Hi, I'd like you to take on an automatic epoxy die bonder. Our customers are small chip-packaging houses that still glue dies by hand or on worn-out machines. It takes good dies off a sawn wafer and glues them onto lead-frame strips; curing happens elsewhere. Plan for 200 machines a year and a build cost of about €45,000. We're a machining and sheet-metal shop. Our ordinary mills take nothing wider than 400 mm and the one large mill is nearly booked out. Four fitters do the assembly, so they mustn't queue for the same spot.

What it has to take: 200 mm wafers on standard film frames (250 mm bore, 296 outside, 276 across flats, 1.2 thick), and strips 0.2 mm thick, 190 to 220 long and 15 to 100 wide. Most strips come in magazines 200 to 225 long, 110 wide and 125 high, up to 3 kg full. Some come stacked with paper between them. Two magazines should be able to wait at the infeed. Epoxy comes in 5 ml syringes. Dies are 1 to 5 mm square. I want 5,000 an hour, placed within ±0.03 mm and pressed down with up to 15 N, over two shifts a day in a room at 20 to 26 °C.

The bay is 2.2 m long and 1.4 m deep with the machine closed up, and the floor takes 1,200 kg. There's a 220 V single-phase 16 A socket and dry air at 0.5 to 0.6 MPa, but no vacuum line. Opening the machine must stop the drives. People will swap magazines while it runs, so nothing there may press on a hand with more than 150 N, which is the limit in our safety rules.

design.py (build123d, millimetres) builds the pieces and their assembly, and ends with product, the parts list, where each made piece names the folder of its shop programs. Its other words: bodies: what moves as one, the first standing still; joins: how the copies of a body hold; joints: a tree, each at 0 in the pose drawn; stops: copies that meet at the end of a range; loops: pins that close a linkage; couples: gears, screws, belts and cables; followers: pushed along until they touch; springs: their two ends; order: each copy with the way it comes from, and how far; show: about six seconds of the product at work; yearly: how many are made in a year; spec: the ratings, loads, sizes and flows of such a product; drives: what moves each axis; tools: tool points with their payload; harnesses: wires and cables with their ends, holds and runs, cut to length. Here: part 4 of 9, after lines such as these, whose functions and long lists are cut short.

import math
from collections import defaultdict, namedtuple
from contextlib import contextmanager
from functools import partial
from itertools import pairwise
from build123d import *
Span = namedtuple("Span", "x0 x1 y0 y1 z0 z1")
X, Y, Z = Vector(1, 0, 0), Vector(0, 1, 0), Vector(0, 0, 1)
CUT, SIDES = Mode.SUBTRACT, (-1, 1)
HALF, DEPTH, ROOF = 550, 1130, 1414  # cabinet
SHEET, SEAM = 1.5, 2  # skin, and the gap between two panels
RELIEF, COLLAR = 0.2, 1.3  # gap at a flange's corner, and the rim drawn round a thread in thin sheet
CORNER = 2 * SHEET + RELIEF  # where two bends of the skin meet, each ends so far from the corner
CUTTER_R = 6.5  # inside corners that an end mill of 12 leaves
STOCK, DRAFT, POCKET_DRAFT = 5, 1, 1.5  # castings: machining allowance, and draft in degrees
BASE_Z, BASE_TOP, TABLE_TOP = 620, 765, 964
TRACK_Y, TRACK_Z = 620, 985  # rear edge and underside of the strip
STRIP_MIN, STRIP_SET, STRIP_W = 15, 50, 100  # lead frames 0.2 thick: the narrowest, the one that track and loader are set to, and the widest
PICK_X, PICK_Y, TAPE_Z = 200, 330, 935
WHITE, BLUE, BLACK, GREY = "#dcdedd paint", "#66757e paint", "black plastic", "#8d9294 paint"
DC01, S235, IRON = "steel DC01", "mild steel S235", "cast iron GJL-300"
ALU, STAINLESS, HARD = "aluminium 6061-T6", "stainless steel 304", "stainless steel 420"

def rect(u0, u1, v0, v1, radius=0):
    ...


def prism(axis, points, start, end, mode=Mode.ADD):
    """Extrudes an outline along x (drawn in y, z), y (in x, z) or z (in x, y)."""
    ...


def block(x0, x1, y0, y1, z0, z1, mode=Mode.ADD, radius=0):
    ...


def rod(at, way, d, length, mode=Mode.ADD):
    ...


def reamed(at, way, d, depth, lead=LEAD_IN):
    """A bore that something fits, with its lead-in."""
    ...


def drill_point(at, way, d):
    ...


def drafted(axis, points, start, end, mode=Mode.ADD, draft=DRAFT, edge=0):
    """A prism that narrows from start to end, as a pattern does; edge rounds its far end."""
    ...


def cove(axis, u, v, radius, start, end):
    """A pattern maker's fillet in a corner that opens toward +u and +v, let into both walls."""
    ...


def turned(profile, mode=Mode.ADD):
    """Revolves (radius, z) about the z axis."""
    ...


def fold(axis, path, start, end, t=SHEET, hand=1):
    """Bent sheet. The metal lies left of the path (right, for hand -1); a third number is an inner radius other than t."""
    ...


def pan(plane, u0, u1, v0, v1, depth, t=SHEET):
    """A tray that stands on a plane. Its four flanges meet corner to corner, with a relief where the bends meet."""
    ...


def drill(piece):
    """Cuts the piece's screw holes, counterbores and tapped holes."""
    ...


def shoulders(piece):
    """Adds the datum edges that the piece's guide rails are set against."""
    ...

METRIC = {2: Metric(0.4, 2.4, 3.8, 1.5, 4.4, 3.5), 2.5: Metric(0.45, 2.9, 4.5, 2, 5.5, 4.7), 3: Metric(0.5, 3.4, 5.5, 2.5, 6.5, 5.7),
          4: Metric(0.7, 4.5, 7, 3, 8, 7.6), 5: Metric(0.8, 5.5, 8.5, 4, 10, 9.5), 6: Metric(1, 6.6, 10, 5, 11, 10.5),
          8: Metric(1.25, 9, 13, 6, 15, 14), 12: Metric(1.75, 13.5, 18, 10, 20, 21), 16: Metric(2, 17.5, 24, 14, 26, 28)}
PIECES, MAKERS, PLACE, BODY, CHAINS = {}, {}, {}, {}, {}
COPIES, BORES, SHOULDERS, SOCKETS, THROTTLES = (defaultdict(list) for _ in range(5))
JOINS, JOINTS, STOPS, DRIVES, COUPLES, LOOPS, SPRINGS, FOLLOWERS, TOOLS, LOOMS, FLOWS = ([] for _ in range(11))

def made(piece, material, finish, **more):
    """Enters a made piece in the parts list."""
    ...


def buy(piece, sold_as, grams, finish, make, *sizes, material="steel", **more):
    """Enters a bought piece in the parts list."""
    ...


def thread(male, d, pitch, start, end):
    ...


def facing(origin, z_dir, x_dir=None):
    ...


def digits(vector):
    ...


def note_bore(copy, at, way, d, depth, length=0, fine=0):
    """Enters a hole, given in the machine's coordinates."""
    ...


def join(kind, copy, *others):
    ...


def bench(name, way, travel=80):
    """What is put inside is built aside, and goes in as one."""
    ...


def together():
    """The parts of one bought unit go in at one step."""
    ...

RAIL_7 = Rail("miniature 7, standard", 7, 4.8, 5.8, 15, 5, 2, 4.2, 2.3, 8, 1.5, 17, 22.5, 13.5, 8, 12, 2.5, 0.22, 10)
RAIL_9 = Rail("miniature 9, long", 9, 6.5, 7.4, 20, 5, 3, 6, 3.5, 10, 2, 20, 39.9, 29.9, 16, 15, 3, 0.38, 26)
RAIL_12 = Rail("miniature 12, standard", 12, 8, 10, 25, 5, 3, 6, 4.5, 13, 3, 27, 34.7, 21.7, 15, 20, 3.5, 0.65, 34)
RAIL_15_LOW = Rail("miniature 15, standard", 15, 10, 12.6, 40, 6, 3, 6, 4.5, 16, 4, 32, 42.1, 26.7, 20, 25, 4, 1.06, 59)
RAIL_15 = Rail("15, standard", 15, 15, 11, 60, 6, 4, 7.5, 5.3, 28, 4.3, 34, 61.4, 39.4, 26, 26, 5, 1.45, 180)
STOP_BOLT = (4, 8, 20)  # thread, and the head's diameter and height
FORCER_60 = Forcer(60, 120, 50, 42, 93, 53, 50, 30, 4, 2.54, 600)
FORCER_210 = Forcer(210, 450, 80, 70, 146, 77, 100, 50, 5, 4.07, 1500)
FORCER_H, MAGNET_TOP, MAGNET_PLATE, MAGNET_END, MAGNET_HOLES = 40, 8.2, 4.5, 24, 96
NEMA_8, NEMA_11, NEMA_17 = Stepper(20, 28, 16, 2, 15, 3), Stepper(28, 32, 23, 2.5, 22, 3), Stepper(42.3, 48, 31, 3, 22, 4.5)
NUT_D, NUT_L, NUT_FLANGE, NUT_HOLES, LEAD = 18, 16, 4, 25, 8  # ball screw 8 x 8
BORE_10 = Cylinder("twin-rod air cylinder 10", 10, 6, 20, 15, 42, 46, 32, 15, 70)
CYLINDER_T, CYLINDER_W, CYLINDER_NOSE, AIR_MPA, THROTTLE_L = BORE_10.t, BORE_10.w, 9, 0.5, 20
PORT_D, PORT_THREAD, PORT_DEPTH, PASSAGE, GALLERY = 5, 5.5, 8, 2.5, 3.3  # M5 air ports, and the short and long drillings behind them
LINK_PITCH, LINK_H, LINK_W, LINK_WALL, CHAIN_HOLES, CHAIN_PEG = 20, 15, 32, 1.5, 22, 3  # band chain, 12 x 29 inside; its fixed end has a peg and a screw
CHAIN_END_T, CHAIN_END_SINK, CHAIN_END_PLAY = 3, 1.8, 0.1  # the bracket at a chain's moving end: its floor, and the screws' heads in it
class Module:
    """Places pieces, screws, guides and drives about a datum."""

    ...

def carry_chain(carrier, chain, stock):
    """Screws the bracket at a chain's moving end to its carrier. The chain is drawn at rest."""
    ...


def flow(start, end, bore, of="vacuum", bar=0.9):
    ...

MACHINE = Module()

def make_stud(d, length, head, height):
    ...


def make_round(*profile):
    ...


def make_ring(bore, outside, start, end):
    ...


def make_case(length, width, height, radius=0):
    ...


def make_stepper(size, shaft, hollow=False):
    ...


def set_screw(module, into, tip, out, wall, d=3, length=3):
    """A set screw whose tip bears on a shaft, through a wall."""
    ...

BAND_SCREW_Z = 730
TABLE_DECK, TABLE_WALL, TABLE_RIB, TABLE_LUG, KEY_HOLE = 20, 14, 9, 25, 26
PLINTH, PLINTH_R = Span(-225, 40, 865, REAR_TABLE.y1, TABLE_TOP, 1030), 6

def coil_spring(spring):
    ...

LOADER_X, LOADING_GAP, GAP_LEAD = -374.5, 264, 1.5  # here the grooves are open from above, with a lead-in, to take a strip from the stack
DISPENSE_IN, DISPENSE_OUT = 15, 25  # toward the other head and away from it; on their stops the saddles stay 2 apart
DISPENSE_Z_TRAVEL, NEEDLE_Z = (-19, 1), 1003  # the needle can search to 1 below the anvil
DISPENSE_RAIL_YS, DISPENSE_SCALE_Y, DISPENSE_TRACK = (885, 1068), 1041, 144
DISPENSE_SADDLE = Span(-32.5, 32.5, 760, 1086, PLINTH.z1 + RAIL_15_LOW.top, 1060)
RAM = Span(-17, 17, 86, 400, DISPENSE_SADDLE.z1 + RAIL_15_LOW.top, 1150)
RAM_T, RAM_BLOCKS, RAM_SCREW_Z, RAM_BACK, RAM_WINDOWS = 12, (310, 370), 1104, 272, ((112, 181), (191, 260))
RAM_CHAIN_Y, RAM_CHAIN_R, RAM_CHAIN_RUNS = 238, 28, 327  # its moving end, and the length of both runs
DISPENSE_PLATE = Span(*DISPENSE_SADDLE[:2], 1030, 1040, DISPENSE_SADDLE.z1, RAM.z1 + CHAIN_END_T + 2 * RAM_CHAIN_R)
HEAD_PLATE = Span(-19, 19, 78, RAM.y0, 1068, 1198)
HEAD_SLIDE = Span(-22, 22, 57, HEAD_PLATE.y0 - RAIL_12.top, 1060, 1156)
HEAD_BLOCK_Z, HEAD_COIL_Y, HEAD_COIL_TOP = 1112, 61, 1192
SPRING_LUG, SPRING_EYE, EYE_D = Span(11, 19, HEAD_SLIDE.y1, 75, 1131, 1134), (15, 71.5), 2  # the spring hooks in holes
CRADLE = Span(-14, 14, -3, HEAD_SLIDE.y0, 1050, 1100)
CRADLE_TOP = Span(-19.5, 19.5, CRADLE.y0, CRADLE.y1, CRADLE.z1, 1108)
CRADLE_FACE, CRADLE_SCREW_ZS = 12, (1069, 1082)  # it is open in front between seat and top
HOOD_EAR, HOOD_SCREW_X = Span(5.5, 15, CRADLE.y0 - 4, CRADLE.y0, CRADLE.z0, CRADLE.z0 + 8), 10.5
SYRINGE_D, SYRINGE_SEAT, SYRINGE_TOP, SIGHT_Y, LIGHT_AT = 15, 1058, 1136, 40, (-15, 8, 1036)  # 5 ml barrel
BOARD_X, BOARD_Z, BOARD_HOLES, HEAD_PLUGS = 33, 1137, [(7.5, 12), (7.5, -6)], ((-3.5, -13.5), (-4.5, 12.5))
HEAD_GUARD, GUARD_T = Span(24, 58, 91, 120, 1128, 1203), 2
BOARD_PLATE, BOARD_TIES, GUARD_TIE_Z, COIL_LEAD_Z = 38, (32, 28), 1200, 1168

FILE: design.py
@made("Light hood", "PA12", "#3a3a3c plastic")
def make_light_hood():
    top, low = CRADLE.z0, 1021
    with BuildPart() as part:
        prism("x", [(-7, top), (-9, top - 12, 10), (-18, low + 5, 2), (-18, low), (20, low), (50, top - 14), (50, top)], -15, 15)
        prism("x", [(-7, top - 16), (-14, low), (19, low - 1), (47, top - 17), (47, top - 6), (-4, top - 6)], -13, 13, CUT)
        for s in SIDES:
            block(*HOOD_EAR._replace(x0=s * HOOD_EAR.x0, x1=s * HOOD_EAR.x1))
        for y in (0, SIGHT_Y):
            rod((0, y, top), -Z, 9, 20, CUT)
        rod(LIGHT_AT, X, 6, 2, CUT)
        drill("Light hood")
    return part.part


@made("Board plate", ALU, "nickel")
def make_board_plate():
    with BuildPart() as part:
        block(-BOARD_PLATE / 2, BOARD_PLATE / 2, -BOARD_PLATE / 2, BOARD_PLATE / 2, 0, 2, radius=2)
        for x, y in BOARD_HOLES:
            rod((x, y, 2), Z, 5, 3)
        with GridLocations(*BOARD_TIES, 2, 2):  # for cable ties
            Hole(1.5)
        drill("Board plate")
    return part.part


@made("Head board", "FR4", "#1f7a4a plastic")
def make_head_board():
    with BuildPart() as part:
        block(-11, 11, -17.5, 17.5, 0, 1.6, radius=1)
        drill("Head board")
    return part.part

def head_guard():
    """A slotted shield beside the head; behind the cap, a web carries its foot onto the ram."""
    g, web, back = HEAD_GUARD, RAM.z1 + 36, HEAD_GUARD.y0 + GUARD_T
    fold("x", [(g.y0, g.z0), (g.y0, g.z1), (g.y1, g.z1)], g.x0, g.x1, GUARD_T, -1)
    fold("x", [(g.y0, web), (g.y0, RAM.z1), (g.y1, RAM.z1)], RAM.x0, RAM.x1, GUARD_T)
    block(RAM.x1, g.x0, g.y0, back, RAM.z1 + 8, web)
    prism("y", rect(-10, 10, web - 5, GUARD_TIE_Z + 5, 2), g.y0, back)  # the cable loop is tied to this tongue
    for x in (g.x0 + 12, g.x0 + 22):
        prism("y", rect(x - 1.5, x + 1.5, g.z0 + 6, g.z0 + 40, 1), g.y0, back, CUT)


@made("Right head guard", STAINLESS, "stainless steel")
def make_right_head_guard():
    with BuildPart() as part:
        head_guard()
        drill("Right head guard")
    return part.part


@made("Left head guard", STAINLESS, "stainless steel")
def make_left_head_guard():
    with BuildPart() as part:
        head_guard()
        mirror(about=Plane.YZ, mode=Mode.REPLACE)
        drill("Left head guard")
    return part.part


def make_head_camera():
    with BuildPart() as camera:
        block(-8, 8, SIGHT_Y - 8, HEAD_SLIDE.y0, CRADLE_TOP.z1, 1128, radius=1)
        block(-7, 7, HEAD_SLIDE.y0 - 3, HEAD_SLIDE.y0, 1128, 1148)
    return camera.part


def voice_coil(m, title, axis, fixed, slider, top, foot, d, length, stud, stroke, newtons, grams, speed):
    """A voice coil with the back of its magnet at `top`; its bobbin's stud (thread, length, stock under it) goes into the slider at `foot`."""
    sold_as = f"voice coil motor {d} x {length}, stroke {stroke}, 48 V, {newtons} N, with position sensor"
    run, (size, deep, stock), floor = Vector(top) - Vector(foot), stud, round(length / 5)
    drop, up = run.length, run.normalized()
    case = buy(f"{title} magnet", sold_as, grams, "nickel", make_round, (0, 0), (d / 2, 0), (d / 2, -length), (d / 2 - 3, -length),
            (d / 2 - 3, -floor), (0, -floor))
    bobbin = buy(f"{title} bobbin", sold_as, round(grams / 5), "copper", make_round, (0, -floor - 4), (d / 2 - 3.4, -floor - 4), (d / 2 - 3.4, -drop),
            (size / 2, -drop), (size / 2, -drop - deep), (0, -drop - deep), material="copper",
            threads=[thread(True, size, METRIC[size].pitch, (0, 0, -drop), (0, 0, -drop - deep))])
    note_bore(slider, m.point(foot), -up, size, min(stock, deep + 4), min(stock, deep + 1.5))
    with together():
        by = [m.put(case, up, fixed, facing(top, up), travel=10), m.put(bobbin, up, axis, facing(top, up))]
    DRIVES.append({"joint": axis, "by": by, "rated": newtons, "peak": 3 * newtons, "speed": speed})
    return by[0]


def fit_dispenser(k, head):
    stage, m, bed, s = Module(head.x), Module(head.x, head.y), "Rear table-1", DISPENSE_SADDLE
    ax, ay, az = (f"dispense {k} {letter}" for letter in "xyz")
    travel, thickness = (TRACK_Y - STRIP_W - SIGHT_Y - head.y, TRACK_Y - head.y), s.z1 - s.z0  # needle and camera both cover the strip
    across = sorted((-head.side * DISPENSE_IN, head.side * DISPENSE_OUT))
    stage.joint(ax, "slide", "frame", (0, head.motor_y, s.z0), X, across)
    m.joint(ay, "slide", ax, (0, RAM_BLOCKS[0], RAM.z0), Y, travel)
    m.joint(az, "slide", ay, (0, HEAD_SLIDE.y1, HEAD_BLOCK_Z), Z, DISPENSE_Z_TRAVEL)
    guide = stage.guide("Dispense X", ax, RAIL_15_LOW, bed, [(0, y, PLINTH.z1) for y in DISPENSE_RAIL_YS], X, Z, [0], across, 38)
    stage.scale(bed, (0, DISPENSE_SCALE_Y, PLINTH.z1), X, Z, across)
    motor = stage.linear_motor(ax, FORCER_60, bed, (0, head.motor_y, s.z0 - FORCER_H), X, Z, DISPENSE_TRACK, 0, 300, TABLE_WALL)
    with bench(f"dispense saddle {k}", Z):
        saddle = stage.put("Dispense saddle", Z, ax)
        stage.read_head(saddle, (0, DISPENSE_SCALE_Y, PLINTH.z1), X, Z, RAIL_15_LOW, thickness)
    stage.on_blocks(saddle, guide, thickness)
    stage.on_coil(saddle, motor, thickness)
    guide = m.guide("Dispense Y", ay, RAIL_15_LOW, saddle, [(0, 0, s.z1)], Y, Z, RAM_BLOCKS, travel, thickness, pads=True,
            home=RAM_BLOCKS[0] + travel[0])
    ram = m.put("Dispense ram", Z, ay)
    m.on_blocks(ram, guide, RAM_T)
    p = DISPENSE_PLATE
    plate = stage.screw_drive(ay, f"dispense screw {k}", partial(stage.put, "Dispense motor plate", Z, ax), p.y1 - p.y0,
            (0, p.y1, RAM_SCREW_Z), -Y, 180, ram, p.y1 - head.y - RAM.y1, 10, X, -1, 200)
    stage.screws(4, {plate: 12}, saddle, [(27.5 * i, p.y0 + 5, s.z1) for i in SIDES], Z, thickness)
    start = p.y0 + 5 - LINK_PITCH / 2
    runs = tuple((RAM_CHAIN_RUNS - i * (start - head.y - RAM_CHAIN_Y)) / 2 for i in SIDES)
    carry_chain(ram, stage.chain(f"Dispense {k}", RAM_CHAIN_R, plate, (0, start, p.z1), -Y, -Z, runs, 20, (True, False)), 16)
    back = m.put("Head plate", -Y, ay)
    m.screws(4, {back: 8}, ram, [(11.5 * i, RAM.y0, z) for i, z in zip(SIDES, (1084, 1142))], -Y, 18, 4.5)
    guide = m.guide("Dispense Z", az, RAIL_12, back, [(0, HEAD_PLATE.y0, HEAD_BLOCK_Z)], Z, -Y, [0], DISPENSE_Z_TRAVEL, 8, datum=-1)
    with bench(f"head slide {k}", -Y):
        slide = m.put("Head slide", Z, az)
        magnet = voice_coil(m, "Dispense Z", az, ay, slide, (0, HEAD_COIL_Y, HEAD_COIL_TOP), (0, HEAD_COIL_Y, HEAD_SLIDE.z1), 25, 32,
                (4, 5, 30), 20, 7, 85, 200)
    m.on_blocks(slide, guide, 8, 5, light=True)
    m.screws(3, {back: 6}, magnet, [(6 * i, HEAD_COIL_Y, HEAD_COIL_TOP) for i in SIDES], Z, 0, 3.5, deep=5)
    spring = m.put("Head spring", X, ay, Pos(*SPRING_EYE, SPRING_LUG.z1), travel=20)
    SPRINGS.append({"copy": spring, "from": [ay, digits(m.point((*SPRING_EYE, HEAD_COIL_TOP)))],
            "to": [az, digits(m.point((*SPRING_EYE, SPRING_LUG.z1)))]})
    m.screws(3, {m.put("Head cap", Z, ay): 2}, back, [(12 * i, HEAD_PLATE.y1, 1175) for i in SIDES], Y, 8, button=True)
    guard = m.put("Right head guard" if head.side > 0 else "Left head guard", Z, ay)
    m.screws(3, {guard: GUARD_T}, ram, [(11 * i, HEAD_GUARD.y1 - 6, RAM.z1) for i in SIDES], Z, 16, button=True)
    front = HEAD_SLIDE.y0
    with bench(f"cradle {k}", -Y):
        cradle = m.put("Syringe cradle", -Y, az)
        m.screws(2, {m.put("Light hood", -Z, az): HOOD_EAR.y1 - HOOD_EAR.y0}, cradle, [(HOOD_SCREW_X * i, CRADLE.y0, CRADLE.z0 + 4) for i in SIDES],
                -Y, 50, 1.5)
    m.screws(3, {cradle: front - CRADLE_FACE}, slide, [(9 * i, front, z) for i in SIDES for z in CRADLE_SCREW_ZS], -Y, 8)
    camera = m.put(buy("Head camera", "miniature camera with lens and light, 12 V 2 W", 18, "#9a9da0 paint", make_head_camera,
            material="aluminium"), -Y, az)
    m.screws(2, {camera: 3}, slide, [(4.5 * i, front, 1143) for i in SIDES], -Y, 8)
    seat = facing((head.side * BOARD_X, front, BOARD_Z), -Y)
    carrier = m.put("Board plate", -Y, az, seat)
    m.screws(2, {carrier: 2}, slide, [(head.side * 18, front, BOARD_Z + dz) for dz in (-8, 8)], -Y, 8)
    m.screws(2, {m.put("Head board", -Y, az, seat * Pos(0, 0, 5)): 1.6}, carrier, [(seat * Pos(x, y, 5)).position for x, y in BOARD_HOLES], -Y, 5)
    r = SYRINGE_D / 2
    syringe = buy("Syringe", "epoxy syringe 5 ml with needle and air cap", 16, "#e8e6df plastic", make_round, (0, NEEDLE_Z), (0.4, NEEDLE_Z),
            (0.4, 1034), (2.5, 1036), (4, 1050), (4, SYRINGE_SEAT), (r, SYRINGE_SEAT), (r, 1122), (11, 1122), (11, 1129), (2, 1131), (2, SYRINGE_TOP),
            (0, SYRINGE_TOP), material="PP", prop=True)
    join("rests", m.put(syringe, Z, az, travel=110), cradle)
    m.screws(3, {m.put("Syringe clamp", -Y, az): 9}, cradle, [(15 * i, CRADLE.y0, CRADLE.z1 + 4) for i in SIDES], -Y, 50)
    sensor = buy("Touch sensor", "piezo touch-down sensor 10 x 8 x 4 with leads", 1, "#d8b81c plastic", make_case, 10, 8, 4, 1, material="PBT")
    join("glue", m.put(sensor, Z, az, Pos(0, 24, CRADLE_TOP.z1), travel=10), cradle)
    light = buy("Hood light", "LED spot module 24 V 0.5 W, 12 x 10 x 7, with leads", 2, "#b4b7bb plastic", make_case, 12, 10, 7, 1, material="PC")
    join("glue", m.put(light, -X, az, facing(LIGHT_AT, -X), travel=10), f"Light hood-{k}")
    TOOLS.append({"on": cradle, "at": [head.x, head.y, NEEDLE_Z], "payload_kg": 0.03})


# ---------------------------------------------------------------- stack loader, in the machine's coordinates

LOADER_Y, LOADER_TRAVEL, LOADER_DROP = 840, (-270, 0), 150
STACK_PLATE, STACK_RIM = Span(-511, -233, 662, 812, 1036, 1038.5), 12  # a sheet tray, with a rim at its front and ends
STACK_PIN_D, STACK_PIN_L, STACK_SLOT = 6, 90, 4.5
STACK_FRONT, STACK_ENDS, STACK_END_Y = 687, (-501, -243), 701  # strips lie against the front pins and the right one, and so over the loading gap
STACK_SIDE_XS = [LOADER_X + x for x in (-38, 45, 112)]  # the third place is for short strips
STACK_WALL = Span(-496, -248, STACK_FRONT + STRIP_SET + 0.5, STACK_FRONT + STRIP_SET + 108, STACK_PLATE.z1, 1109)  # it slides to the strip's width
WALL_FOOT, WALL_SCREW_XS, WALL_SCREW_Y = (-455, -290), (-425, -320), STACK_PLATE.y1 - 12
LOADER_AT_TRACK = TRACK_Y - 8 - (LOADER_Y + 30)  # the rear cups hold a strip 8 from its edge
LOADER_AT_STACK = LOADER_AT_TRACK + STACK_FRONT + STRIP_SET - TRACK_Y
STACK_CHEEK_XS = (-470, -275)
BIN = Span(-500, -240, 792, 900, 1084, 1110)
GALLOWS = Span(-440, -420, 525, 990, TABLE_TOP, 1275)
LOADER_RAIL_Z, LOADER_SCREW = 1245, (-398, 1300)
LOADER_CARRIAGE = Span(GALLOWS.x1 + RAIL_15.top, LOADER_X - CYLINDER_T / 2, LOADER_Y - 36, LOADER_Y + 22, 1183, 1379)
LOADER_EAR = (LOADER_Y + 38, 1346)  # the hose loop is tied to it
LOADER_PLATE = Span(GALLOWS.x1, -375, 890, 900, 1225, 1323)
PICK_BAR = Span(LOADER_X - 107, LOADER_X + 107, LOADER_Y - 40, LOADER_Y + 36, LOADER_CARRIAGE.z0 - CYLINDER_NOSE - 12,
        LOADER_CARRIAGE.z0 - CYLINDER_NOSE)
CUP_XS, CUP_YS = (LOADER_X - 55, LOADER_X + 90), (LOADER_Y - 4, LOADER_Y + 30)  # all lie within a strip of 190
CUP_SWITCH_X = LOADER_X + 70
PICK_NOTCHES, PICK_SPINE = [(-48, -16), (16, 78)], 23.5  # they pass the front pins at any width
LOADER_MPA, LOADER_PORT_Z = 0.12, 1358  # with its weight, the bar sinks with 24 N, 6 N a cup or 12 on two, until the vacuum switch closes


@made("Stack cheek", ALU, "nickel")
def make_stack_cheek():
    z = TABLE_TOP
    with BuildPart() as part:
        prism("x", [(850, z), (945, z), (945, z + 12), (895, z + 12, CUTTER_R), (895, BIN.z0), (820, BIN.z0), (820, STACK_PLATE.z0, CUTTER_R),
                (670, STACK_PLATE.z0), (670, 1024), (690, 1016), (810, 1016, 10)], -6, 6)
        drill("Stack cheek")
    return part.part


@made("Stack plate", STAINLESS, "stainless steel")
def make_stack_plate():
    p = STACK_PLATE
    t, top = p.z1 - p.z0, p.z0 + STACK_RIM
    with BuildPart() as part:
        fold("y", [(p.x0, top), (p.x0, p.z0), (p.x1, p.z0), (p.x1, top)], p.y0 + 2 * t + RELIEF, p.y1, t)
        fold("x", [(p.y0, top), (p.y0, p.z0), (p.y1, p.z0)], p.x0 + 2 * t + RELIEF, p.x1 - 2 * t - RELIEF, t)
        drill("Stack plate")
    return part.part


@made("Stack wall", STAINLESS, "stainless steel")
def make_stack_wall():
    w, r = STACK_WALL, STACK_SLOT / 2
    with BuildPart() as part:
        fold("x", [(w.y0, w.z1), (w.y0, w.z0), (w.y1, w.z0)], *WALL_FOOT)
        prism("y", [(w.x0, w.z0 + CORNER), (w.x1, w.z0 + CORNER), (w.x1, w.z1, 4), (w.x0, w.z1, 4)], w.y0, w.y0 + SHEET)
        for x0, x1 in ((w.x0, WALL_FOOT[0] - SEAM), (WALL_FOOT[1] + SEAM, w.x1)):  # beside the foot it reaches down to the last strip
            block(x0, x1, w.y0, w.y0 + SHEET, w.z0, w.z0 + CORNER)
        for x in WALL_SCREW_XS:
            block(x - r, x + r, WALL_SCREW_Y + STRIP_SET - STRIP_W - r, WALL_SCREW_Y + STRIP_SET - STRIP_MIN + r, w.z0, w.z0 + SHEET, CUT, r)
    return part.part


@made("Paper bin", STAINLESS, "stainless steel")
def make_paper_bin():
    b = BIN
    with BuildPart() as part:
        pan(Plane.XY.offset(b.z0), *b[:4], b.z1 - b.z0, 1)
        drill("Paper bin")
    return part.part


@made("Loader gallows", ALU, "nickel")
def make_loader_gallows():
    g = GALLOWS
    with BuildPart() as part:
        prism("x", [(885, g.z0), (g.y1 + 30, g.z0), (g.y1 + 30, g.z0 + 16), (g.y1, g.z0 + 16, 8.5), (g.y1, g.z1, 20), (g.y0, g.z1), (g.y0, g.z1 - 60),
                (915, g.z1 - 60, 20), (915, g.z0 + 16, 8.5), (885, g.z0 + 16)], g.x0, g.x1)
        shoulders("Loader gallows")
        drill("Loader gallows")
    return part.part


@made("Loader carriage", ALU, "nickel")
def make_loader_carriage():
    c, (x, z), (tip, low) = LOADER_CARRIAGE, LOADER_SCREW, LOADER_EAR
    with BuildPart() as part:
        prism("x", [(c.y0, c.z0), (c.y1, c.z0), (c.y1, low, 8.5), (tip, low, 3), (tip, c.z1, 3), (c.y0, c.z1)], c.x0, c.x1)
        block(x - 13, c.x0, c.y1 - 12, c.y1, z - 18, z + 18)
        reamed((x, c.y1, z), -Y, NUT_D, NUT_L + 1)
        drill("Loader carriage")
    return part.part


@made("Loader motor plate", ALU, "nickel")
def make_loader_motor_plate():
    with BuildPart() as part:
        block(*LOADER_PLATE)
        reamed((LOADER_SCREW[0], LOADER_PLATE.y1, LOADER_SCREW[1]), -Y, NEMA_17.pilot + 0.1, 10)
        drill("Loader motor plate")
    return part.part


@made("Pick bar", ALU, "nickel")
def make_pick_bar():
    with BuildPart() as part:
        block(*PICK_BAR, radius=3)
        for x0, x1 in PICK_NOTCHES:
            block(LOADER_X + x0, LOADER_X + x1, PICK_BAR.y0 - 10, LOADER_Y + PICK_SPINE, PICK_BAR.z0, PICK_BAR.z1, CUT, 8.5)
        drill("Pick bar")
    return part.part


def fit_loader():
    m, c, bed, g = MACHINE, LOADER_CARRIAGE, "Rear table-1", GALLOWS
    m.joint("loader y", "slide", "frame", (c.x0, LOADER_Y, LOADER_RAIL_Z), Y, LOADER_TRAVEL)
    gallows = m.put("Loader gallows")
    m.screws(6, {gallows: 16}, bed, [(g.x0 + 10, y, TABLE_TOP) for y in (897, g.y1 + 18)], Z, TABLE_DECK)
    cheeks = [m.put("Stack cheek", at=Pos(x, 0)) for x in STACK_CHEEK_XS]
    for x, cheek in zip(STACK_CHEEK_XS, cheeks):
        m.screws(6, {cheek: 12}, bed, [(x, y, TABLE_TOP) for y in (910, 935)], Z, TABLE_DECK)
    plate, t = m.put("Stack plate"), STACK_PLATE.z1 - STACK_PLATE.z0
    for x, cheek in zip(STACK_CHEEK_XS, cheeks):
        m.screws(4, {plate: t}, cheek, [(x, y, STACK_PLATE.z0) for y in (STACK_FRONT - 8, STACK_PLATE.y1 - 12)], Z, 15, button=True)
    m.screws(4, {m.put("Stack wall"): SHEET}, plate, [(x, WALL_SCREW_Y, STACK_PLATE.z1) for x in WALL_SCREW_XS], Z, t, button=True)
    BORES["Stack wall"].clear()  # they go through its slots
    tray = m.put("Paper bin")
    for x, cheek in zip(STACK_CHEEK_XS, cheeks):
        m.screws(3, {tray: 1}, cheek, [(x, (BIN.y0 + BIN.y1) / 2, BIN.z0)], Z, 60, button=True)
    pin = buy("Stack pin", f"hardened shaft {STACK_PIN_D} x {STACK_PIN_L} with one end M4 x 10", 21, "ground steel", make_stud, 4, 10, STACK_PIN_D,
            STACK_PIN_L, threads=[thread(True, 4, 0.7, (0, 0, 0), (0, 0, -10))])
    front = STACK_FRONT - STACK_PIN_D / 2
    for x, y in (*((x, front) for x in STACK_SIDE_XS[:2]), *((x, STACK_END_Y) for x in STACK_ENDS)):
        m.stud(pin, 4, 10, plate, (x, y, STACK_PLATE.z1), Z, t, STACK_PIN_L)
    note_bore(plate, Vector(STACK_SIDE_XS[2], front, STACK_PLATE.z1), -Z, 4, t, t)
    guide = m.guide("Loader", "loader y", RAIL_15, gallows, [(g.x1, LOADER_Y, LOADER_RAIL_Z)], Y, X, [0], LOADER_TRAVEL, 20, datum=-1, home=0)
    carriage = m.put("Loader carriage", X, "loader y")
    m.on_blocks(carriage, guide, 10, light=True)
    p = LOADER_PLATE
    mount = m.screw_drive("loader y", "loader screw", partial(m.put, "Loader motor plate"), 10, (LOADER_SCREW[0], p.y1, LOADER_SCREW[1]),
            -Y, 330, carriage, p.y1 - c.y1, 12, Z, -1, 200)
    m.screws(5, {gallows: 20}, mount, [(g.x1, p.y0 + 5, z) for z in (1235, 1265)], -X, 45, 12)
    cylinder = m.cylinder("loader z", carriage, (c.x1, LOADER_Y, c.z0), -Z, X, LOADER_DROP, 0, 10, 100, BORE_10, "side ports M5", LOADER_MPA,
            after={"loader y": LOADER_AT_TRACK})
    for s, mpa in zip(SIDES, (0, LOADER_MPA)):
        m.throttle(driver("loader z"), (LOADER_X, LOADER_Y + CYLINDER_W / 2, LOADER_PORT_Z + 12 * s), Y, X, mpa)
    b, tip, z = PICK_BAR, PICK_BAR.z0 - LOADER_DROP - TRACK_Z - 1, PICK_BAR.z0 + 7.5
    male = [thread(True, PORT_D, 0.8, (0, 0, 0), (0, 0, -4))]
    cup = buy("Suction cup", "suction cup 8 on a sprung stem M5", 9, "nickel", make_round, (1, -4), (2.5, -4), (2.5, 0), (4.5, 0), (4.5, 12), (3, 12),
            (3, tip - 5), (2, tip - 3), (4, tip), (1, tip - 1), threads=male)
    plug = buy("Port plug", "blanking plug M5 with gasket", 2, "nickel", make_stud, PORT_D, 4, 8, 3, material="brass", threads=male)
    switch = buy("Vacuum switch", "miniature vacuum switch M5, set to -40 kPa, PNP 24 V", 6, BLACK, make_stud, PORT_D, 4, 10, 22, material="PBT",
            threads=male)
    with bench("pick bar", -Z, 12):
        bar = m.put("Pick bar", Z, "loader z")
        mouth = m.port(bar, (b.x1, CUP_YS[1], z), X, b.x1 - CUP_XS[0], toward=Z)
        for x in CUP_XS:
            m.port(bar, (x, b.y0, z), -Y, CUP_YS[1] - b.y0, plug)
            for y in CUP_YS:
                lip = m.port(bar, (x, y, b.z0), -Z, 0, cup)
        flow(mouth, lip, 2)
        m.port(bar, (CUP_SWITCH_X, CUP_YS[1], b.z1), Z, 0, switch)
    m.on_rods({bar: b.z1 - b.z0}, cylinder, 3.5)
    TOOLS.append({"on": bar, "at": [LOADER_X, LOADER_Y, b.z0 - tip], "payload_kg": 0.1})


# ---------------------------------------------------------------- bridge, bond head and cameras; the head is drawn about the collet

BEAM = Span(50, 110, 225, 1090, 1090, 1290)
BRIDGE_FOOT = Span(BEAM.x0, 260, 800, BEAM.y1, TABLE_TOP, TABLE_TOP + 30)
BRIDGE_BAND, POCKET_L, POCKET_PITCH = Span(BEAM.x0, BEAM.x1, 400, 735, 1147, 1256), 82, 96  # over and under this band the beam is set back
BRIDGE_POCKETS = [(y - POCKET_L, y, z0, z1) for end, z0, z1 in ((672, 1203, 1240), (684, 1158, 1188)) for y in range(end, 350, -POCKET_PITCH)]
BRIDGE_POCKETS += [(693, 719, 1158, 1203), (830, 1060, 1145, 1265)]
BRIDGE_SET_BACKS = [(BRIDGE_BAND.y0, 648, BRIDGE_BAND.z1, BEAM.z1 + 30), (BRIDGE_BAND.y0 - 130, BRIDGE_BAND.y1, BEAM.z0 - 30, BRIDGE_BAND.z0)]
BRIDGE_SLOT, BRIDGE_SLOT_DEPTH = rect(679, 713, 1217, 1233, 7), 30
BRIDGE_COVER, TOP_COVER, TOP_COVER_TAB = (740, 1082, 1135, 1247), Span(BEAM.x0 - SHEET, 80, 654, 1082, 1249, BEAM.z1 + 2 * SHEET), (712, 1240)
BRIDGE_PARTING, BRIDGE_PAD_Y, BRIDGE_SLING = BEAM.x0 + 25, 724, (790, 1218, 30)  # the rails' face is machined as far as the pad goes
BRIDGE_BOLTS = [(x, y) for x in (140, 235) for y in (826, 1064)]
BOLT_SEATS = [rect(y - 28, y + 28, BRIDGE_FOOT.z1, BRIDGE_FOOT.z1 + 30, 13) for _, y in BRIDGE_BOLTS[:2]]  # milled from the side
BOND_Y_TRAVEL, BOND_RAIL_ZS, BOND_BLOCKS, BOND_SCALE_Z, BOND_TRACK = (-5, 285), (1130, 1270), (-42, 42), 1100, 480
BOND_MOTOR_Z, BOND_MOTOR_Y = sum(BOND_RAIL_ZS) / 2, 145
COLLET_Z = 998
SHANK_BORE, SHANK_CONE, SHANK_SEAT, SHANK_TOP = 5, COLLET_Z + 14, COLLET_Z + 15, COLLET_Z + 24
SHANK_PASSAGE = ((2, COLLET_Z + 9), (1, COLLET_Z + 2))  # diameter, and how far down it goes
BOND_Z_TRAVEL, ARM_SCALE_Z = (-64, 3), 1066  # the collet can search to 1 below the tape
BUFFER_D, BUFFER_L, BUFFER_GIVE, BUFFER_ZS = 25, 25, 10, (1225, 1173)  # they take the carriage's 19 J end on
BOND_CARRIAGE = Span(BEAM.x1 - PICK_X + RAIL_15.top, BEAM.x1 - PICK_X + RAIL_15.top + 10, -66, 66, 1028, 1288)
COLLET_PLATE, COLLET_LUG = Span(-39, 13, -13, 13, 1030, 1035), Span(-13.5, -10.5, -7, 7, 1035, 1066)  # it slides along x under the arm
BOND_X_TRAVEL, BOND_X_STOP, BOND_X_COIL_Z = (-2, 2), (-29, -19), 1059  # a stop bolt stands in a hole of the plate
BOND_ARM = Span(BOND_CARRIAGE.x1 + RAIL_9.top, -16, -29, 38.5, COLLET_PLATE.z1 + RAIL_7.top, 1150)
BOND_YOKE, YOKE_GAP, YOKE_SPINE = Span(BOND_CARRIAGE.x1, BOND_CARRIAGE.x1 + 16, 40, 84, 1035, 1155), 5, 10  # of the Z motor
BOND_COIL, COIL_LEAD_Y = Span(BOND_ARM.x0 - 8, BOND_ARM.x0, 29, BOND_YOKE.y0 - 1, 1101, 1150), 34  # it stays wholly between the magnets
ARM_RAIL_Y, ARM_BLOCK_Z, ARM_WEB, ARM_FOOT_T, ARM_HORN_X, ARM_HORN_Y, ARM_HORN_Z = 17, 1120, 6, 5, -35, -36, 1102
COIL_BRACKET = Span(BOND_CARRIAGE.x1, -18, -44, 66, 1244, 1256)
BOND_CHAIN_R, BOND_CHAIN_X, BOND_CHAIN_Y = 38, 166, 777
BRIDGE_LEDGE = Span(BEAM.x1, 186, 732, 1030, 1165, COIL_BRACKET.z1 + CHAIN_END_T - 2 * BOND_CHAIN_R)  # the chain lies on it
LEDGE_CUT = Span(BRIDGE_LEDGE.x0 + 10, BRIDGE_FOOT.x1, BRIDGE_LEDGE.y0, BEAM.y1, BRIDGE_LEDGE.z1, BEAM.z1)
LEDGE_END = LEDGE_CUT._replace(y0=BRIDGE_PAD_Y, y1=BRIDGE_LEDGE.y0 + 3, z0=BRIDGE_LEDGE.z0 - 10)  # faced for the rear buffer
BUFFER_YS = (BEAM.y0, LEDGE_END.y1)
ANCHOR_H = 8
ARM_SPRING = {"wire": 0.8, "outer": 11, "active_coils": 61, "free_length": 68, "fitted_length": COIL_BRACKET.z0 - ARM_HORN_Z - 2 * ANCHOR_H,
              "ends": "hooks"}  # 3.6 N as fitted, a little more than the arm weighs; 7.6 N and 830 MPa in the hooks at the pick
BOND_SIGHT, LENS_D, LENS_Z = 64, 28, 1130  # the bond camera rides so far behind the collet, and so comes over every row of pads
CAMERA_ARM, CLAMP_SLIT = Span(BEAM.x0 + 5 - PICK_X, 32, -22, 30, BEAM.z1, BEAM.z1 + 14), 2
IONISER_AT, IONISER_TILT, IONISER_PLATE_T, LOADER_IONISER_AT = (48, 1120), 12, 12, (-447, 1268)


def bond_channel():
    """For the magnet track, in y and z."""
    return rect(BEAM.y0 - 20, PICK_Y + BOND_MOTOR_Y + BOND_TRACK / 2 + 5, BOND_MOTOR_Z - 42, BOND_MOTOR_Z + 42, CUTTER_R)


def bridge_casting():
    """A pocketed beam on a boxed foot, as it leaves the sand."""
    b, f, ledge, x = BEAM, BRIDGE_FOOT, BRIDGE_LEDGE, BRIDGE_PARTING
    nose, sole, top = b.y0 - STOCK, f.z0 - STOCK, b.z1 + STOCK
    beam = [(nose, b.z0, 4), (f.y0 - 60, b.z0, 30), (f.y0, b.z0 - 60, 30), (f.y0, sole, 4), (b.y1, sole, 4), (b.y1, top, 14), (nose, top, 4)]
    with BuildPart() as casting:
        drafted("x", beam, x, b.x1 - 2)
        drafted("x", rect(nose + 1, BRIDGE_PAD_Y, b.z0 + 1, top - 1, 4), b.x1 - 2, b.x1 + STOCK)
        drafted("x", rect(f.y0 + 1, f.y1 - 1, sole + 1, f.z1 + 4, 5), b.x1 - 2, f.x1)
        drafted("x", rect(ledge.y0, ledge.y1 + 6, ledge.z0, ledge.z1 + 4, 4), b.x1 - 2, ledge.x1)
        with BuildPart():  # gussets
            for y in (f.y0 + 60, ledge.y1 - 20):
                drafted("x", rect(y, y + 20, f.z1 - 10, ledge.z1 - 6), b.x1 - 2, f.x1)
            prism("y", [(x, f.z0), (f.x1 - 5, f.z0), (f.x1 - 5, f.z1 + 15, 20), (ledge.x1 - 5, ledge.z0 - 10, 20), (ledge.x1 - 5, top), (x, top)],
                    f.y0, f.y1, Mode.INTERSECT)
        roots = casting.edges().filter_by_position(Axis.X, b.x1 - 2.1, b.x1 - 1.9).filter_by_position(Axis.Y, ledge.y0 - 1, ledge.y1 + 7)
        fillet([e for e in roots.filter_by_position(Axis.Z, f.z1 + 6, ledge.z1 + 5) if e.center().Y > f.y0 + 20 or e.center().Z > b.z0 + 5], 3)
        cove("y", b.x1 - 2, f.z1 + 4, 6, f.y0 + 6, f.y1 - 6)
        cove("z", b.x1 - 2, BRIDGE_PAD_Y, 4, b.z0 + 5, top - 6)
        drafted("x", rect(f.y0 + 90, ledge.y1 - 30, f.z1 + 15, ledge.z0 - 30, 16), b.x1, x + 2, CUT, POCKET_DRAFT, 5)
        drafted("x", beam, x, b.x0 - STOCK)
        for pocket in BRIDGE_POCKETS + BRIDGE_SET_BACKS:
            drafted("x", rect(*pocket, 7), b.x0 - STOCK, x - 1, CUT, POCKET_DRAFT, 5)
    return casting.part


@made("Bridge", IRON, "nickel")
def make_bridge():
    b, f, (y, z, d) = BEAM, BRIDGE_FOOT, BRIDGE_SLING
    with BuildPart() as part:
        add(bridge_casting())
        block(b.x0, f.x1, b.y0, b.y1, f.z0, b.z1, Mode.INTERSECT)
        block(b.x1, f.x1, b.y0, BRIDGE_PAD_Y + 2, f.z0, b.z1, CUT)
        block(*LEDGE_CUT, CUT)
        block(*LEDGE_END, CUT)
        prism("x", bond_channel(), b.x1 + RAIL_15.top - FORCER_H, b.x1, CUT)
        rod((b.x0, y, z), X, d, b.x1 - b.x0, CUT)  # for a sling
        prism("x", BRIDGE_SLOT, b.x0, b.x0 + BRIDGE_SLOT_DEPTH, CUT)
        for seat in BOLT_SEATS:
            prism("x", seat, LEDGE_CUT.x0, f.x1, CUT)
        rod((*BRIDGE_BOLTS[0], LEDGE_CUT.z0), -Z, KEY_HOLE, 2 * KEY_HOLE, CUT)
        shoulders("Bridge")
        drill("Bridge")
    return part.part


@made("Bridge cover", STAINLESS, "stainless steel")
def make_bridge_cover():
    with BuildPart() as part:
        prism("x", rect(*BRIDGE_COVER, 3), BEAM.x0 - SHEET, BEAM.x0)
        drill("Bridge cover")
    return part.part


@made("Bridge top cover", STAINLESS, "stainless steel")
def make_bridge_top_cover():
    c, (tab, low) = TOP_COVER, TOP_COVER_TAB
    with BuildPart() as part:
        fold("y", [(c.x0, c.z0), (c.x0, c.z1), (c.x1, c.z1)], c.y0, c.y1, hand=-1)
        prism("x", [(c.y0, low, 3), (tab, low, 3), (tab, c.z0), (c.y0, c.z0)], c.x0, BEAM.x0)
        drill("Bridge top cover")
    return part.part


@made("Bond carriage", ALU, "nickel")
def make_bond_carriage():
    c, half = BOND_CARRIAGE, BUFFER_D / 2
    tips = [y - s * BUFFER_L - PICK_Y - end for s, y, end in zip(SIDES, BUFFER_YS, BOND_Y_TRAVEL)]  # of the noses that meet the buffers
    front, rear = ([(edge, z - half, CUTTER_R), (tip, z - half), (tip, z + half), (edge, z + half, CUTTER_R)]
            for edge, tip, z in zip((c.y0, c.y1), tips, BUFFER_ZS))
    with BuildPart() as part:
        prism("x", [(-28, c.z0), (BOND_YOKE.y1, c.z0, 4), (BOND_YOKE.y1, *rear[0][1:]), *rear[1:], (c.y1, c.z1), (c.y0, c.z1),
                *front[::-1], (c.y0, 1088)], c.x0, c.x1)
        shoulders("Bond carriage")
        drill("Bond carriage")
    return part.part


@made("Bond arm", "aluminium 7075-T6", "black anodised aluminium")
def make_bond_arm():
    a, web, front, rear, lead = BOND_ARM, BOND_ARM.x0 + ARM_WEB, BOND_X_STOP[1] - 5, COLLET_PLATE.y1, (BOND_COIL.z0 + BOND_COIL.z1) / 2
    horn = Span(a.x0, a.x0 + 14, ARM_HORN_Y - 5, ARM_HORN_Y + 5, ARM_HORN_Z - 8, ARM_HORN_Z)
    with BuildPart() as part:
        prism("x", [(front, a.z0), (rear, a.z0), (rear, 1072, 8), (a.y1, BOND_COIL.z0), (a.y1, a.z1), (a.y0, a.z1), (a.y0, horn.z1, 3.5),
                (horn.y0, horn.z1), (horn.y0, horn.z0), (front, horn.z0, 3.5)], a.x0, web)
        block(a.x0, a.x1, front, rear, a.z0, a.z0 + ARM_FOOT_T)
        block(*horn)
        prism("x", rect(COIL_LEAD_Y - 4, a.y1 + 5, lead - 5, lead + 5, 3.5), a.x0, web, CUT)  # for the coil's cable
        shoulders("Bond arm")
        drill("Bond arm")
    return part.part


@made("Collet plate", "aluminium 7075-T6", "black anodised aluminium")
def make_collet_plate():
    p, (x, y) = COLLET_PLATE, BOND_X_STOP
    with BuildPart() as part:
        prism("z", [(p.x0, y - 8, 3), (x + 10, y - 8, 3), (x + 10, p.y0, CUTTER_R), (p.x1, p.y0, 2), (p.x1, p.y1, 2), (p.x0, p.y1, 2)], p.z0, p.z1)
        block(*COLLET_LUG)
        rod((0, 0, p.z1), -Z, NEMA_8.pilot + 0.2, p.z1 - p.z0, CUT)
        rod((x, y, p.z1), -Z, STOP_BOLT[1] + BOND_X_TRAVEL[1] - BOND_X_TRAVEL[0], p.z1 - p.z0, CUT)
        drill("Collet plate")
    return part.part


def make_bond_yoke():
    y, middle = BOND_YOKE, (BOND_YOKE.x0 + BOND_YOKE.x1) / 2
    with BuildPart() as yoke:
        block(*y)
        block(middle - YOKE_GAP / 2, middle + YOKE_GAP / 2, y.y0, y.y1 - YOKE_SPINE, y.z0, y.z1, CUT)
    return yoke.part


def make_bond_coil():
    c, middle, half = BOND_COIL, (BOND_YOKE.x0 + BOND_YOKE.x1) / 2, YOKE_GAP / 2 - 0.5
    with BuildPart() as coil:
        block(*c)
        block(middle - half, middle + half, c.y1, BOND_YOKE.y1 - YOKE_SPINE - 1, c.z0, c.z1)
    return coil.part


def lens_clamp(y, z0, z1):
    rod((0, y, z0), Z, LENS_D, z1 - z0, CUT)
    block(0, CAMERA_ARM.x1, y - CLAMP_SLIT / 2, y + CLAMP_SLIT / 2, z0, z1, CUT)


@made("Coil bracket", ALU, "nickel")
def make_coil_bracket():
    k, a = COIL_BRACKET, CAMERA_ARM
    front, rear = BOND_SIGHT + a.y0, BOND_SIGHT - a.y0
    with BuildPart() as part:
        prism("z", [(k.x0, k.y0), (k.x1, k.y0), (k.x1, front, CUTTER_R), (a.x1, front, 3), (a.x1, rear, 3), (k.x1, rear, 8), (k.x0, k.y1)], k.z0, k.z1)
        lens_clamp(BOND_SIGHT, k.z0, k.z1)
        drill("Coil bracket")
    return part.part


@made("Arm spring", "spring steel", "steel")
def make_arm_spring():
    with BuildPart() as part:
        coil_spring(ARM_SPRING)
    return part.part


@made("Collet shank", "stainless steel 303", "stainless steel")
def make_collet_shank():
    z = COLLET_Z
    with BuildPart() as part:
        turned([(0, z + 2), (1, z + 2), (1, z + 5), (2, z + 5), (2, z + 10), (5.5, SHANK_CONE), (5.5, SHANK_TOP), (0, SHANK_TOP)])
        reamed((0, 0, SHANK_TOP), -Z, SHANK_BORE, SHANK_TOP - SHANK_SEAT, 0.3)
        drill_point((0, 0, SHANK_SEAT), -Z, SHANK_BORE - 0.2)
        for d, floor in SHANK_PASSAGE:
            rod((0, 0, SHANK_SEAT), -Z, d, SHANK_SEAT - floor, CUT)
        drill("Collet shank")
    return part.part


@made("Camera arm", ALU, "black anodised aluminium")
def make_camera_arm():
    a = CAMERA_ARM
    with BuildPart() as part:
        prism("z", [(a.x0, 0, 3), (a.y0, 0, CUTTER_R), (a.y0, a.y0, 8), (a.x1, a.y0, 3), (a.x1, a.y1, 3), (a.x0, a.y1, 3)], a.z0, a.z1)
        lens_clamp(0, a.z0, a.z1)
        drill("Camera arm")
    return part.part


def make_camera():
    top = CAMERA_ARM.z1 + 4
    with BuildPart() as camera:
        turned([(0, LENS_Z + 3), (9, LENS_Z + 3), (10, LENS_Z), (LENS_D / 2, LENS_Z), (LENS_D / 2, top), (0, top)])
        block(-14.5, 14.5, -14.5, 14.5, top, top + 40, radius=2)
    return camera.part


@made("Ioniser plate", ALU, "aluminium")
def make_ioniser_plate():
    """It also carries the bond head's front buffer."""
    z = BUFFER_ZS[0]
    with BuildPart() as part:
        prism("y", [(8, 1078, 4), (46, 1078, 4), (106, 1160, 4), (106, 1188, CUTTER_R), (156, z - 14, 4), (156, z + 14, 4), (106, BEAM.z1, 4),
                (BEAM.x0, BEAM.z1, 4), (BEAM.x0, 1226, CUTTER_R), (8, 1130, 4)], BEAM.y0 - IONISER_PLATE_T, BEAM.y0)
        drill("Ioniser plate")
    return part.part

def make_ioniser():
    with BuildPart() as unit:
        block(-50, 50, -36, 36, 0, 45, radius=4)
        for r in (8, 14, 20, 26):  # fan grille
            extrude(Pos(14, 2, 42) * Face(Wire.make_circle(r + 4), [Wire.make_circle(r)]), 3, dir=Z, mode=CUT)
        block(-44, -26, -20, 22, 44, 45, CUT)
    return unit.part


def fit_camera(holder, y, z):
    """Its lens is clamped close under the body, by a screw at the height z."""
    site = Module(PICK_X, y)
    lens = site.put(buy("Camera", "camera 12 V 3 W with lens 28 and LED ring", 280, "black anodised aluminium", make_camera, material="aluminium"),
            Z, BODY[holder], Pos(0, 0, z - (CAMERA_ARM.z0 + CAMERA_ARM.z1) / 2), travel=200)
    site.screws(4, {holder: 23}, holder, [(23, CLAMP_SLIT / 2, z)], -Y, 21)
    join("clamp", holder, lens)


def fit_collet(m, arm):
    """Under the arm, a voice coil shifts the collet along the track to take out what the cameras find, and a hollow stepper turns it."""
    a, p, sold_as = BOND_ARM, COLLET_PLATE, "NEMA 8 hollow-shaft stepper 48 V, 0.016 N m, with rotary union"
    nose, back = (0, 0, p.z1), Vector(a.x0 + ARM_WEB, 0, BOND_X_COIL_Z)
    guide = m.guide("Bond X", "bond x", RAIL_7, arm, [(BOND_X_STOP[0], 0, a.z0)], X, -Z, [0], BOND_X_TRAVEL, 2 * ARM_FOOT_T, stops=False)
    with bench("collet", X):
        plate = m.put("Collet plate", X, "bond x")
        magnet = voice_coil(m, "Bond X", "bond x", "bond z", plate, back, (COLLET_LUG.x0, 0, BOND_X_COIL_Z), 19, 16, (3, 3, 3), 4, 2, 27, 100)
        with together():
            case = m.put(buy("Collet motor", sold_as, 55, "black paint", make_stepper, NEMA_8, 5, True), Z, "bond x", facing(nose, -Z), travel=60)
            shaft = m.put(buy("Collet motor shaft", sold_as, 6, "ground steel", make_ring, 2.5, 5, -NEMA_8.length - 6, p.z1 - COLLET_Z - 16), Z,
                    "collet turn", facing(nose, -Z))
        m.stepper(case, NEMA_8, plate, nose, -Z, p.z1 - p.z0, sunk=1.5)
        shank = m.put("Collet shank", -Z, "collet turn")
        set_screw(m, shank, (2.5, 0, COLLET_Z + 20), X, 3)
        tip = buy("Collet tip", "rubber pick-up tip 3, for a 2 spigot", 0.1, "black rubber", make_round, (0.4, 0), (1.5, 0), (2, 2), (2, 5), (1, 5),
                (1, 2), (0.4, 2), material="rubber NBR")
        join("press", m.put(tip, -Z, "collet turn", Pos(0, 0, COLLET_Z)), shank)
    m.on_blocks(plate, guide, p.z1 - p.z0, 1, light=True)
    m.screws(2, {arm: ARM_WEB}, magnet, [back + Y * (6.5 * s) for s in SIDES], -X, 0, 2.2, deep=2.8)
    stop = m.stop_bolt(arm, Vector(*BOND_X_STOP, a.z0), -Z, ARM_FOOT_T)
    STOPS.extend({"joint": "bond x", "at": end, "between": [plate, stop]} for end in BOND_X_TRAVEL)
    flow(m.point((0, 0, p.z1 + NEMA_8.length + 18)), m.point((0, 0, COLLET_Z + 1)), 0.8)
    DRIVES.append({"joint": "collet turn", "by": [case, shaft], "rated": 0.008, "peak": 0.016, "speed": 1800})
    TOOLS.append({"on": "Collet tip-1", "at": [PICK_X, PICK_Y, COLLET_Z], "payload_kg": 0.001})


def fit_bond_head():
    m, c, a, k = Module(PICK_X, PICK_Y), BOND_CARRIAGE, BOND_ARM, COIL_BRACKET
    bridge, (y0, y1, z0, z1) = MACHINE.put("Bridge"), BRIDGE_COVER
    MACHINE.screws(12, {bridge: 30}, "Rear table-1", [(x, y, TABLE_TOP) for x, y in BRIDGE_BOLTS], Z, TABLE_DECK)
    for piece, holes in (("Bridge cover", [(y0 + 22, z1 - 9), (y1 - 10, z0 + 30)]), ("Bridge top cover", [(665, 1247), (702, 1247), (y1 - 10, 1274)])):
        MACHINE.screws(4, {MACHINE.put(piece, Z, travel=170): SHEET}, bridge, [(BEAM.x0, *at) for at in holes], -X, 60, button=True)
    face, sunk = BEAM.x1 - PICK_X, FORCER_H - RAIL_15.top
    m.joint("bond y", "slide", "frame", (c.x0, 0, BOND_MOTOR_Z), Y, BOND_Y_TRAVEL)
    m.joint("bond z", "slide", "bond y", (a.x0, 0, ARM_BLOCK_Z), Z, BOND_Z_TRAVEL)
    m.joint("bond x", "slide", "bond z", (BOND_X_STOP[0], 0, a.z0), X, BOND_X_TRAVEL)
    m.joint("collet turn", "hinge", "bond x", (0, 0, COLLET_PLATE.z0), Z, (-180, 180))
    overrun = [end + s * BUFFER_GIVE for s, end in zip(SIDES, BOND_Y_TRAVEL)]
    guide = m.guide("Y axis", "bond y", RAIL_15, bridge, [(face, 0, z) for z in BOND_RAIL_ZS], Y, X, BOND_BLOCKS, overrun, 35, end=-1, datum=-1,
            stops=False)
    m.scale(bridge, (face, -45, BOND_SCALE_Z), Y, X, BOND_Y_TRAVEL)
    motor = m.linear_motor("bond y", FORCER_210, bridge, (face - sunk, BOND_MOTOR_Y, BOND_MOTOR_Z), Y, X, BOND_TRACK, -BOND_MOTOR_Y, 3000, 23)
    with bench("bond carriage", X):
        carriage = m.put("Bond carriage", X, "bond y")
        m.read_head(carriage, (face, -45, BOND_SCALE_Z), Y, X, RAIL_15, 10)
        m.read_head(carriage, (a.x0, 0, ARM_SCALE_Z), Z, -X, RAIL_9, 10)
    m.on_blocks(carriage, guide, 10)
    m.on_coil(carriage, motor, 10)
    guide = m.guide("Bond Z", "bond z", RAIL_9, carriage, [(c.x1, ARM_RAIL_Y * s, ARM_BLOCK_Z) for s in SIDES], Z, X, [0], BOND_Z_TRAVEL, 10,
            datum=-1)
    anchor = buy("Spring anchor", "spring anchor M3 with eye", 1, "stainless steel", make_stud, 3, 6, 7, ANCHOR_H,
            threads=[thread(True, 3, 0.5, (0, 0, 0), (0, 0, -6))])
    y, sold_as = BOND_YOKE, "ironless linear motor 48 V, 19 N, peak 42 N, coil 49 long, with magnet yoke 120 x 44 x 16"
    with together():
        yoke = m.put(buy("Bond Z yoke", sold_as, 385, "nickel", make_bond_yoke), X, "bond y", travel=30)
        coil = m.put(buy("Bond Z coil", sold_as, 45, BLACK, make_bond_coil, material="copper"), X, "bond z")
    m.screws(4, {yoke: y.x1 - y.x0}, carriage, [(c.x1, y.y1 - YOKE_SPINE / 2, z) for z in (y.z0 + 24, y.z1 - 24)], X, 10, 4.5)
    DRIVES.append({"joint": "bond z", "by": [yoke, coil], "rated": 19, "peak": 42, "speed": 1000})
    with bench("bond arm", X):
        arm = m.put("Bond arm", X, "bond z")
        fit_collet(m, arm)
        m.stud(anchor, 3, 6, arm, (ARM_HORN_X, ARM_HORN_Y, ARM_HORN_Z), Z, 8)
        m.scale(arm, (a.x0, 0, ARM_SCALE_Z), -Z, -X, BOND_Z_TRAVEL)
    m.on_blocks(arm, guide, ARM_WEB, 2.5)
    m.screws(3, {arm: ARM_WEB}, coil, [(a.x0, COIL_LEAD_Y, z) for z in (BOND_COIL.z0 + 8, BOND_COIL.z1 - 8)], X, 0, deep=6.5)
    with bench("coil bracket", Z, 40):
        bracket = m.put("Coil bracket", Z, "bond y")
        m.stud(anchor, 3, 6, bracket, (ARM_HORN_X, ARM_HORN_Y, k.z0), -Z, 12)
    m.screws(4, {bracket: k.x1 - k.x0}, carriage, [(c.x1, 19 * s, k.z0 + 6) for s in SIDES], X, 10, 10)
    spring = m.put("Arm spring", -Y, "bond y", Pos(ARM_HORN_X, ARM_HORN_Y, ARM_HORN_Z + ANCHOR_H), travel=20)
    SPRINGS.append({"copy": spring, "from": ["bond y", digits(m.point((ARM_HORN_X, ARM_HORN_Y, k.z0 - ANCHOR_H)))],
            "to": ["bond z", digits(m.point((ARM_HORN_X, ARM_HORN_Y, ARM_HORN_Z + ANCHOR_H)))]})
    runs = (LINK_PITCH, BOND_CHAIN_Y + LINK_PITCH - PICK_Y - k.y1)
    carry_chain(bracket, MACHINE.chain("Bond", BOND_CHAIN_R, bridge, (BOND_CHAIN_X, BOND_CHAIN_Y, BRIDGE_LEDGE.z1), Y, Z, runs, 20, (False, True)),
            12)
    holder = m.put("Camera arm")
    m.screws(6, {holder: 14}, bridge, [(x - PICK_X, CAMERA_ARM.y1 / 2, BEAM.z1) for x in (64, 88)], Z, 40)
    fit_camera(holder, PICK_Y, BEAM.z1 + 7)
    fit_camera(bracket, PICK_Y + BOND_SIGHT, k.z0 + 6)
    seat = facing((IONISER_AT[0], BEAM.y0 - IONISER_PLATE_T, IONISER_AT[1]), -Y) * Rot(0, 0, IONISER_TILT)
    buffer = buy("Bond buffer", f"urethane buffer {BUFFER_D} x {BUFFER_L} with steel cap and stud M8, 30 J", 32, "#c9772b plastic", make_stud, 8, 10,
            BUFFER_D, BUFFER_L, threads=[thread(True, 8, 1.25, (0, 0, 0), (0, 0, -10))])
    with bench("ioniser", -Y):
        plate = MACHINE.put("Ioniser plate")
        fan = MACHINE.put(buy("Ioniser", "ionising fan 24 V 6 W, 100 x 72 x 45", 260, "#c9cbcb plastic", make_ioniser, material="ABS"), -Y, at=seat)
        MACHINE.screws(4, {plate: IONISER_PLATE_T}, fan, [(seat * Pos(-20, v, 0)).position for v in (-22, 12)], Y, 0, deep=6)
        buffers = [MACHINE.stud(buffer, 8, 10, plate, (PICK_X + c.x0 + 5, BUFFER_YS[0], BUFFER_ZS[0]), Y, IONISER_PLATE_T)]
    MACHINE.screws(8, {plate: IONISER_PLATE_T}, bridge, [(87, BEAM.y0, z) for z in (1190, 1270)], -Y, 60, 4)
    buffers.append(MACHINE.stud(buffer, 8, 10, bridge, (PICK_X + c.x0 + 5, BUFFER_YS[1], BUFFER_ZS[1]), -Y, 60))
    STOPS.extend({"joint": "bond y", "at": end, "between": [carriage, copy]} for end, copy in zip(BOND_Y_TRAVEL, buffers))
    (x, z), g = LOADER_IONISER_AT, GALLOWS
    MACHINE.screws(3, {MACHINE.put("Ioniser", -Y, at=facing((x, g.y0, z), -Y)): 45}, "Loader gallows-1",
            [((g.x0 + g.x1) / 2 + 5 * s, g.y0, z - 32) for s in SIDES], -Y, 40)


# ---------------------------------------------------------------- magazine decks; drawn for the right side

DECK_OUT, DECK_Y = 808, 140  # outer face, and the seam behind the nose
LIFT_X = (HALF + 1 + DECK_OUT) / 2  # middle of decks and elevator
DECK_HALF = DECK_OUT - LIFT_X
Deck = namedtuple("Deck", "title z0 z1 end middle nose plate runner runner_xs screw")  # middle: between its arms; screw: in the inner cheek
DECK_END, SET_DOWN_Y, ARM_PITCH = 463, 507, 160  # the clamp reaches to 2 behind the runners' ends
LOWER_DECK = Deck("Lower", 630, BASE_TOP, 597, 368.5, [(104, BASE_TOP, 8), (70, 715, 120), (64, 630, 6)],
        Span(558, 780, DECK_Y, DECK_END, 763.5, 767.5), Span(-4, 4, DECK_Y, SET_DOWN_Y - 2, 767.5, 777.5), (585, 633, 680, 744), BAND_SCREW_Z)
UPPER_DECK = Deck("Upper", 958, 1034, 505, 335, [(112, 1034, 6), (92, 1002, 70), (86, 958, 5)],
        Span(558, 780, DECK_Y, DECK_END, 1032.5, 1036.5), Span(-6, 6, 168, DECK_END, 1036.5, 1053), (568, 622, 684), 1015)
RUNNER_R, RUNNER_BEVEL, RUNNER_FOOT, RUNNER_ARCH = 2, 2, 10, 1045  # the upper runners stand on two feet, and the feed bar passes under them
DECK_STOP, DECK_STOP_H = 3, 1.5  # the feed holds the queue against a nib on each upper runner, and the fork lifts a magazine over them
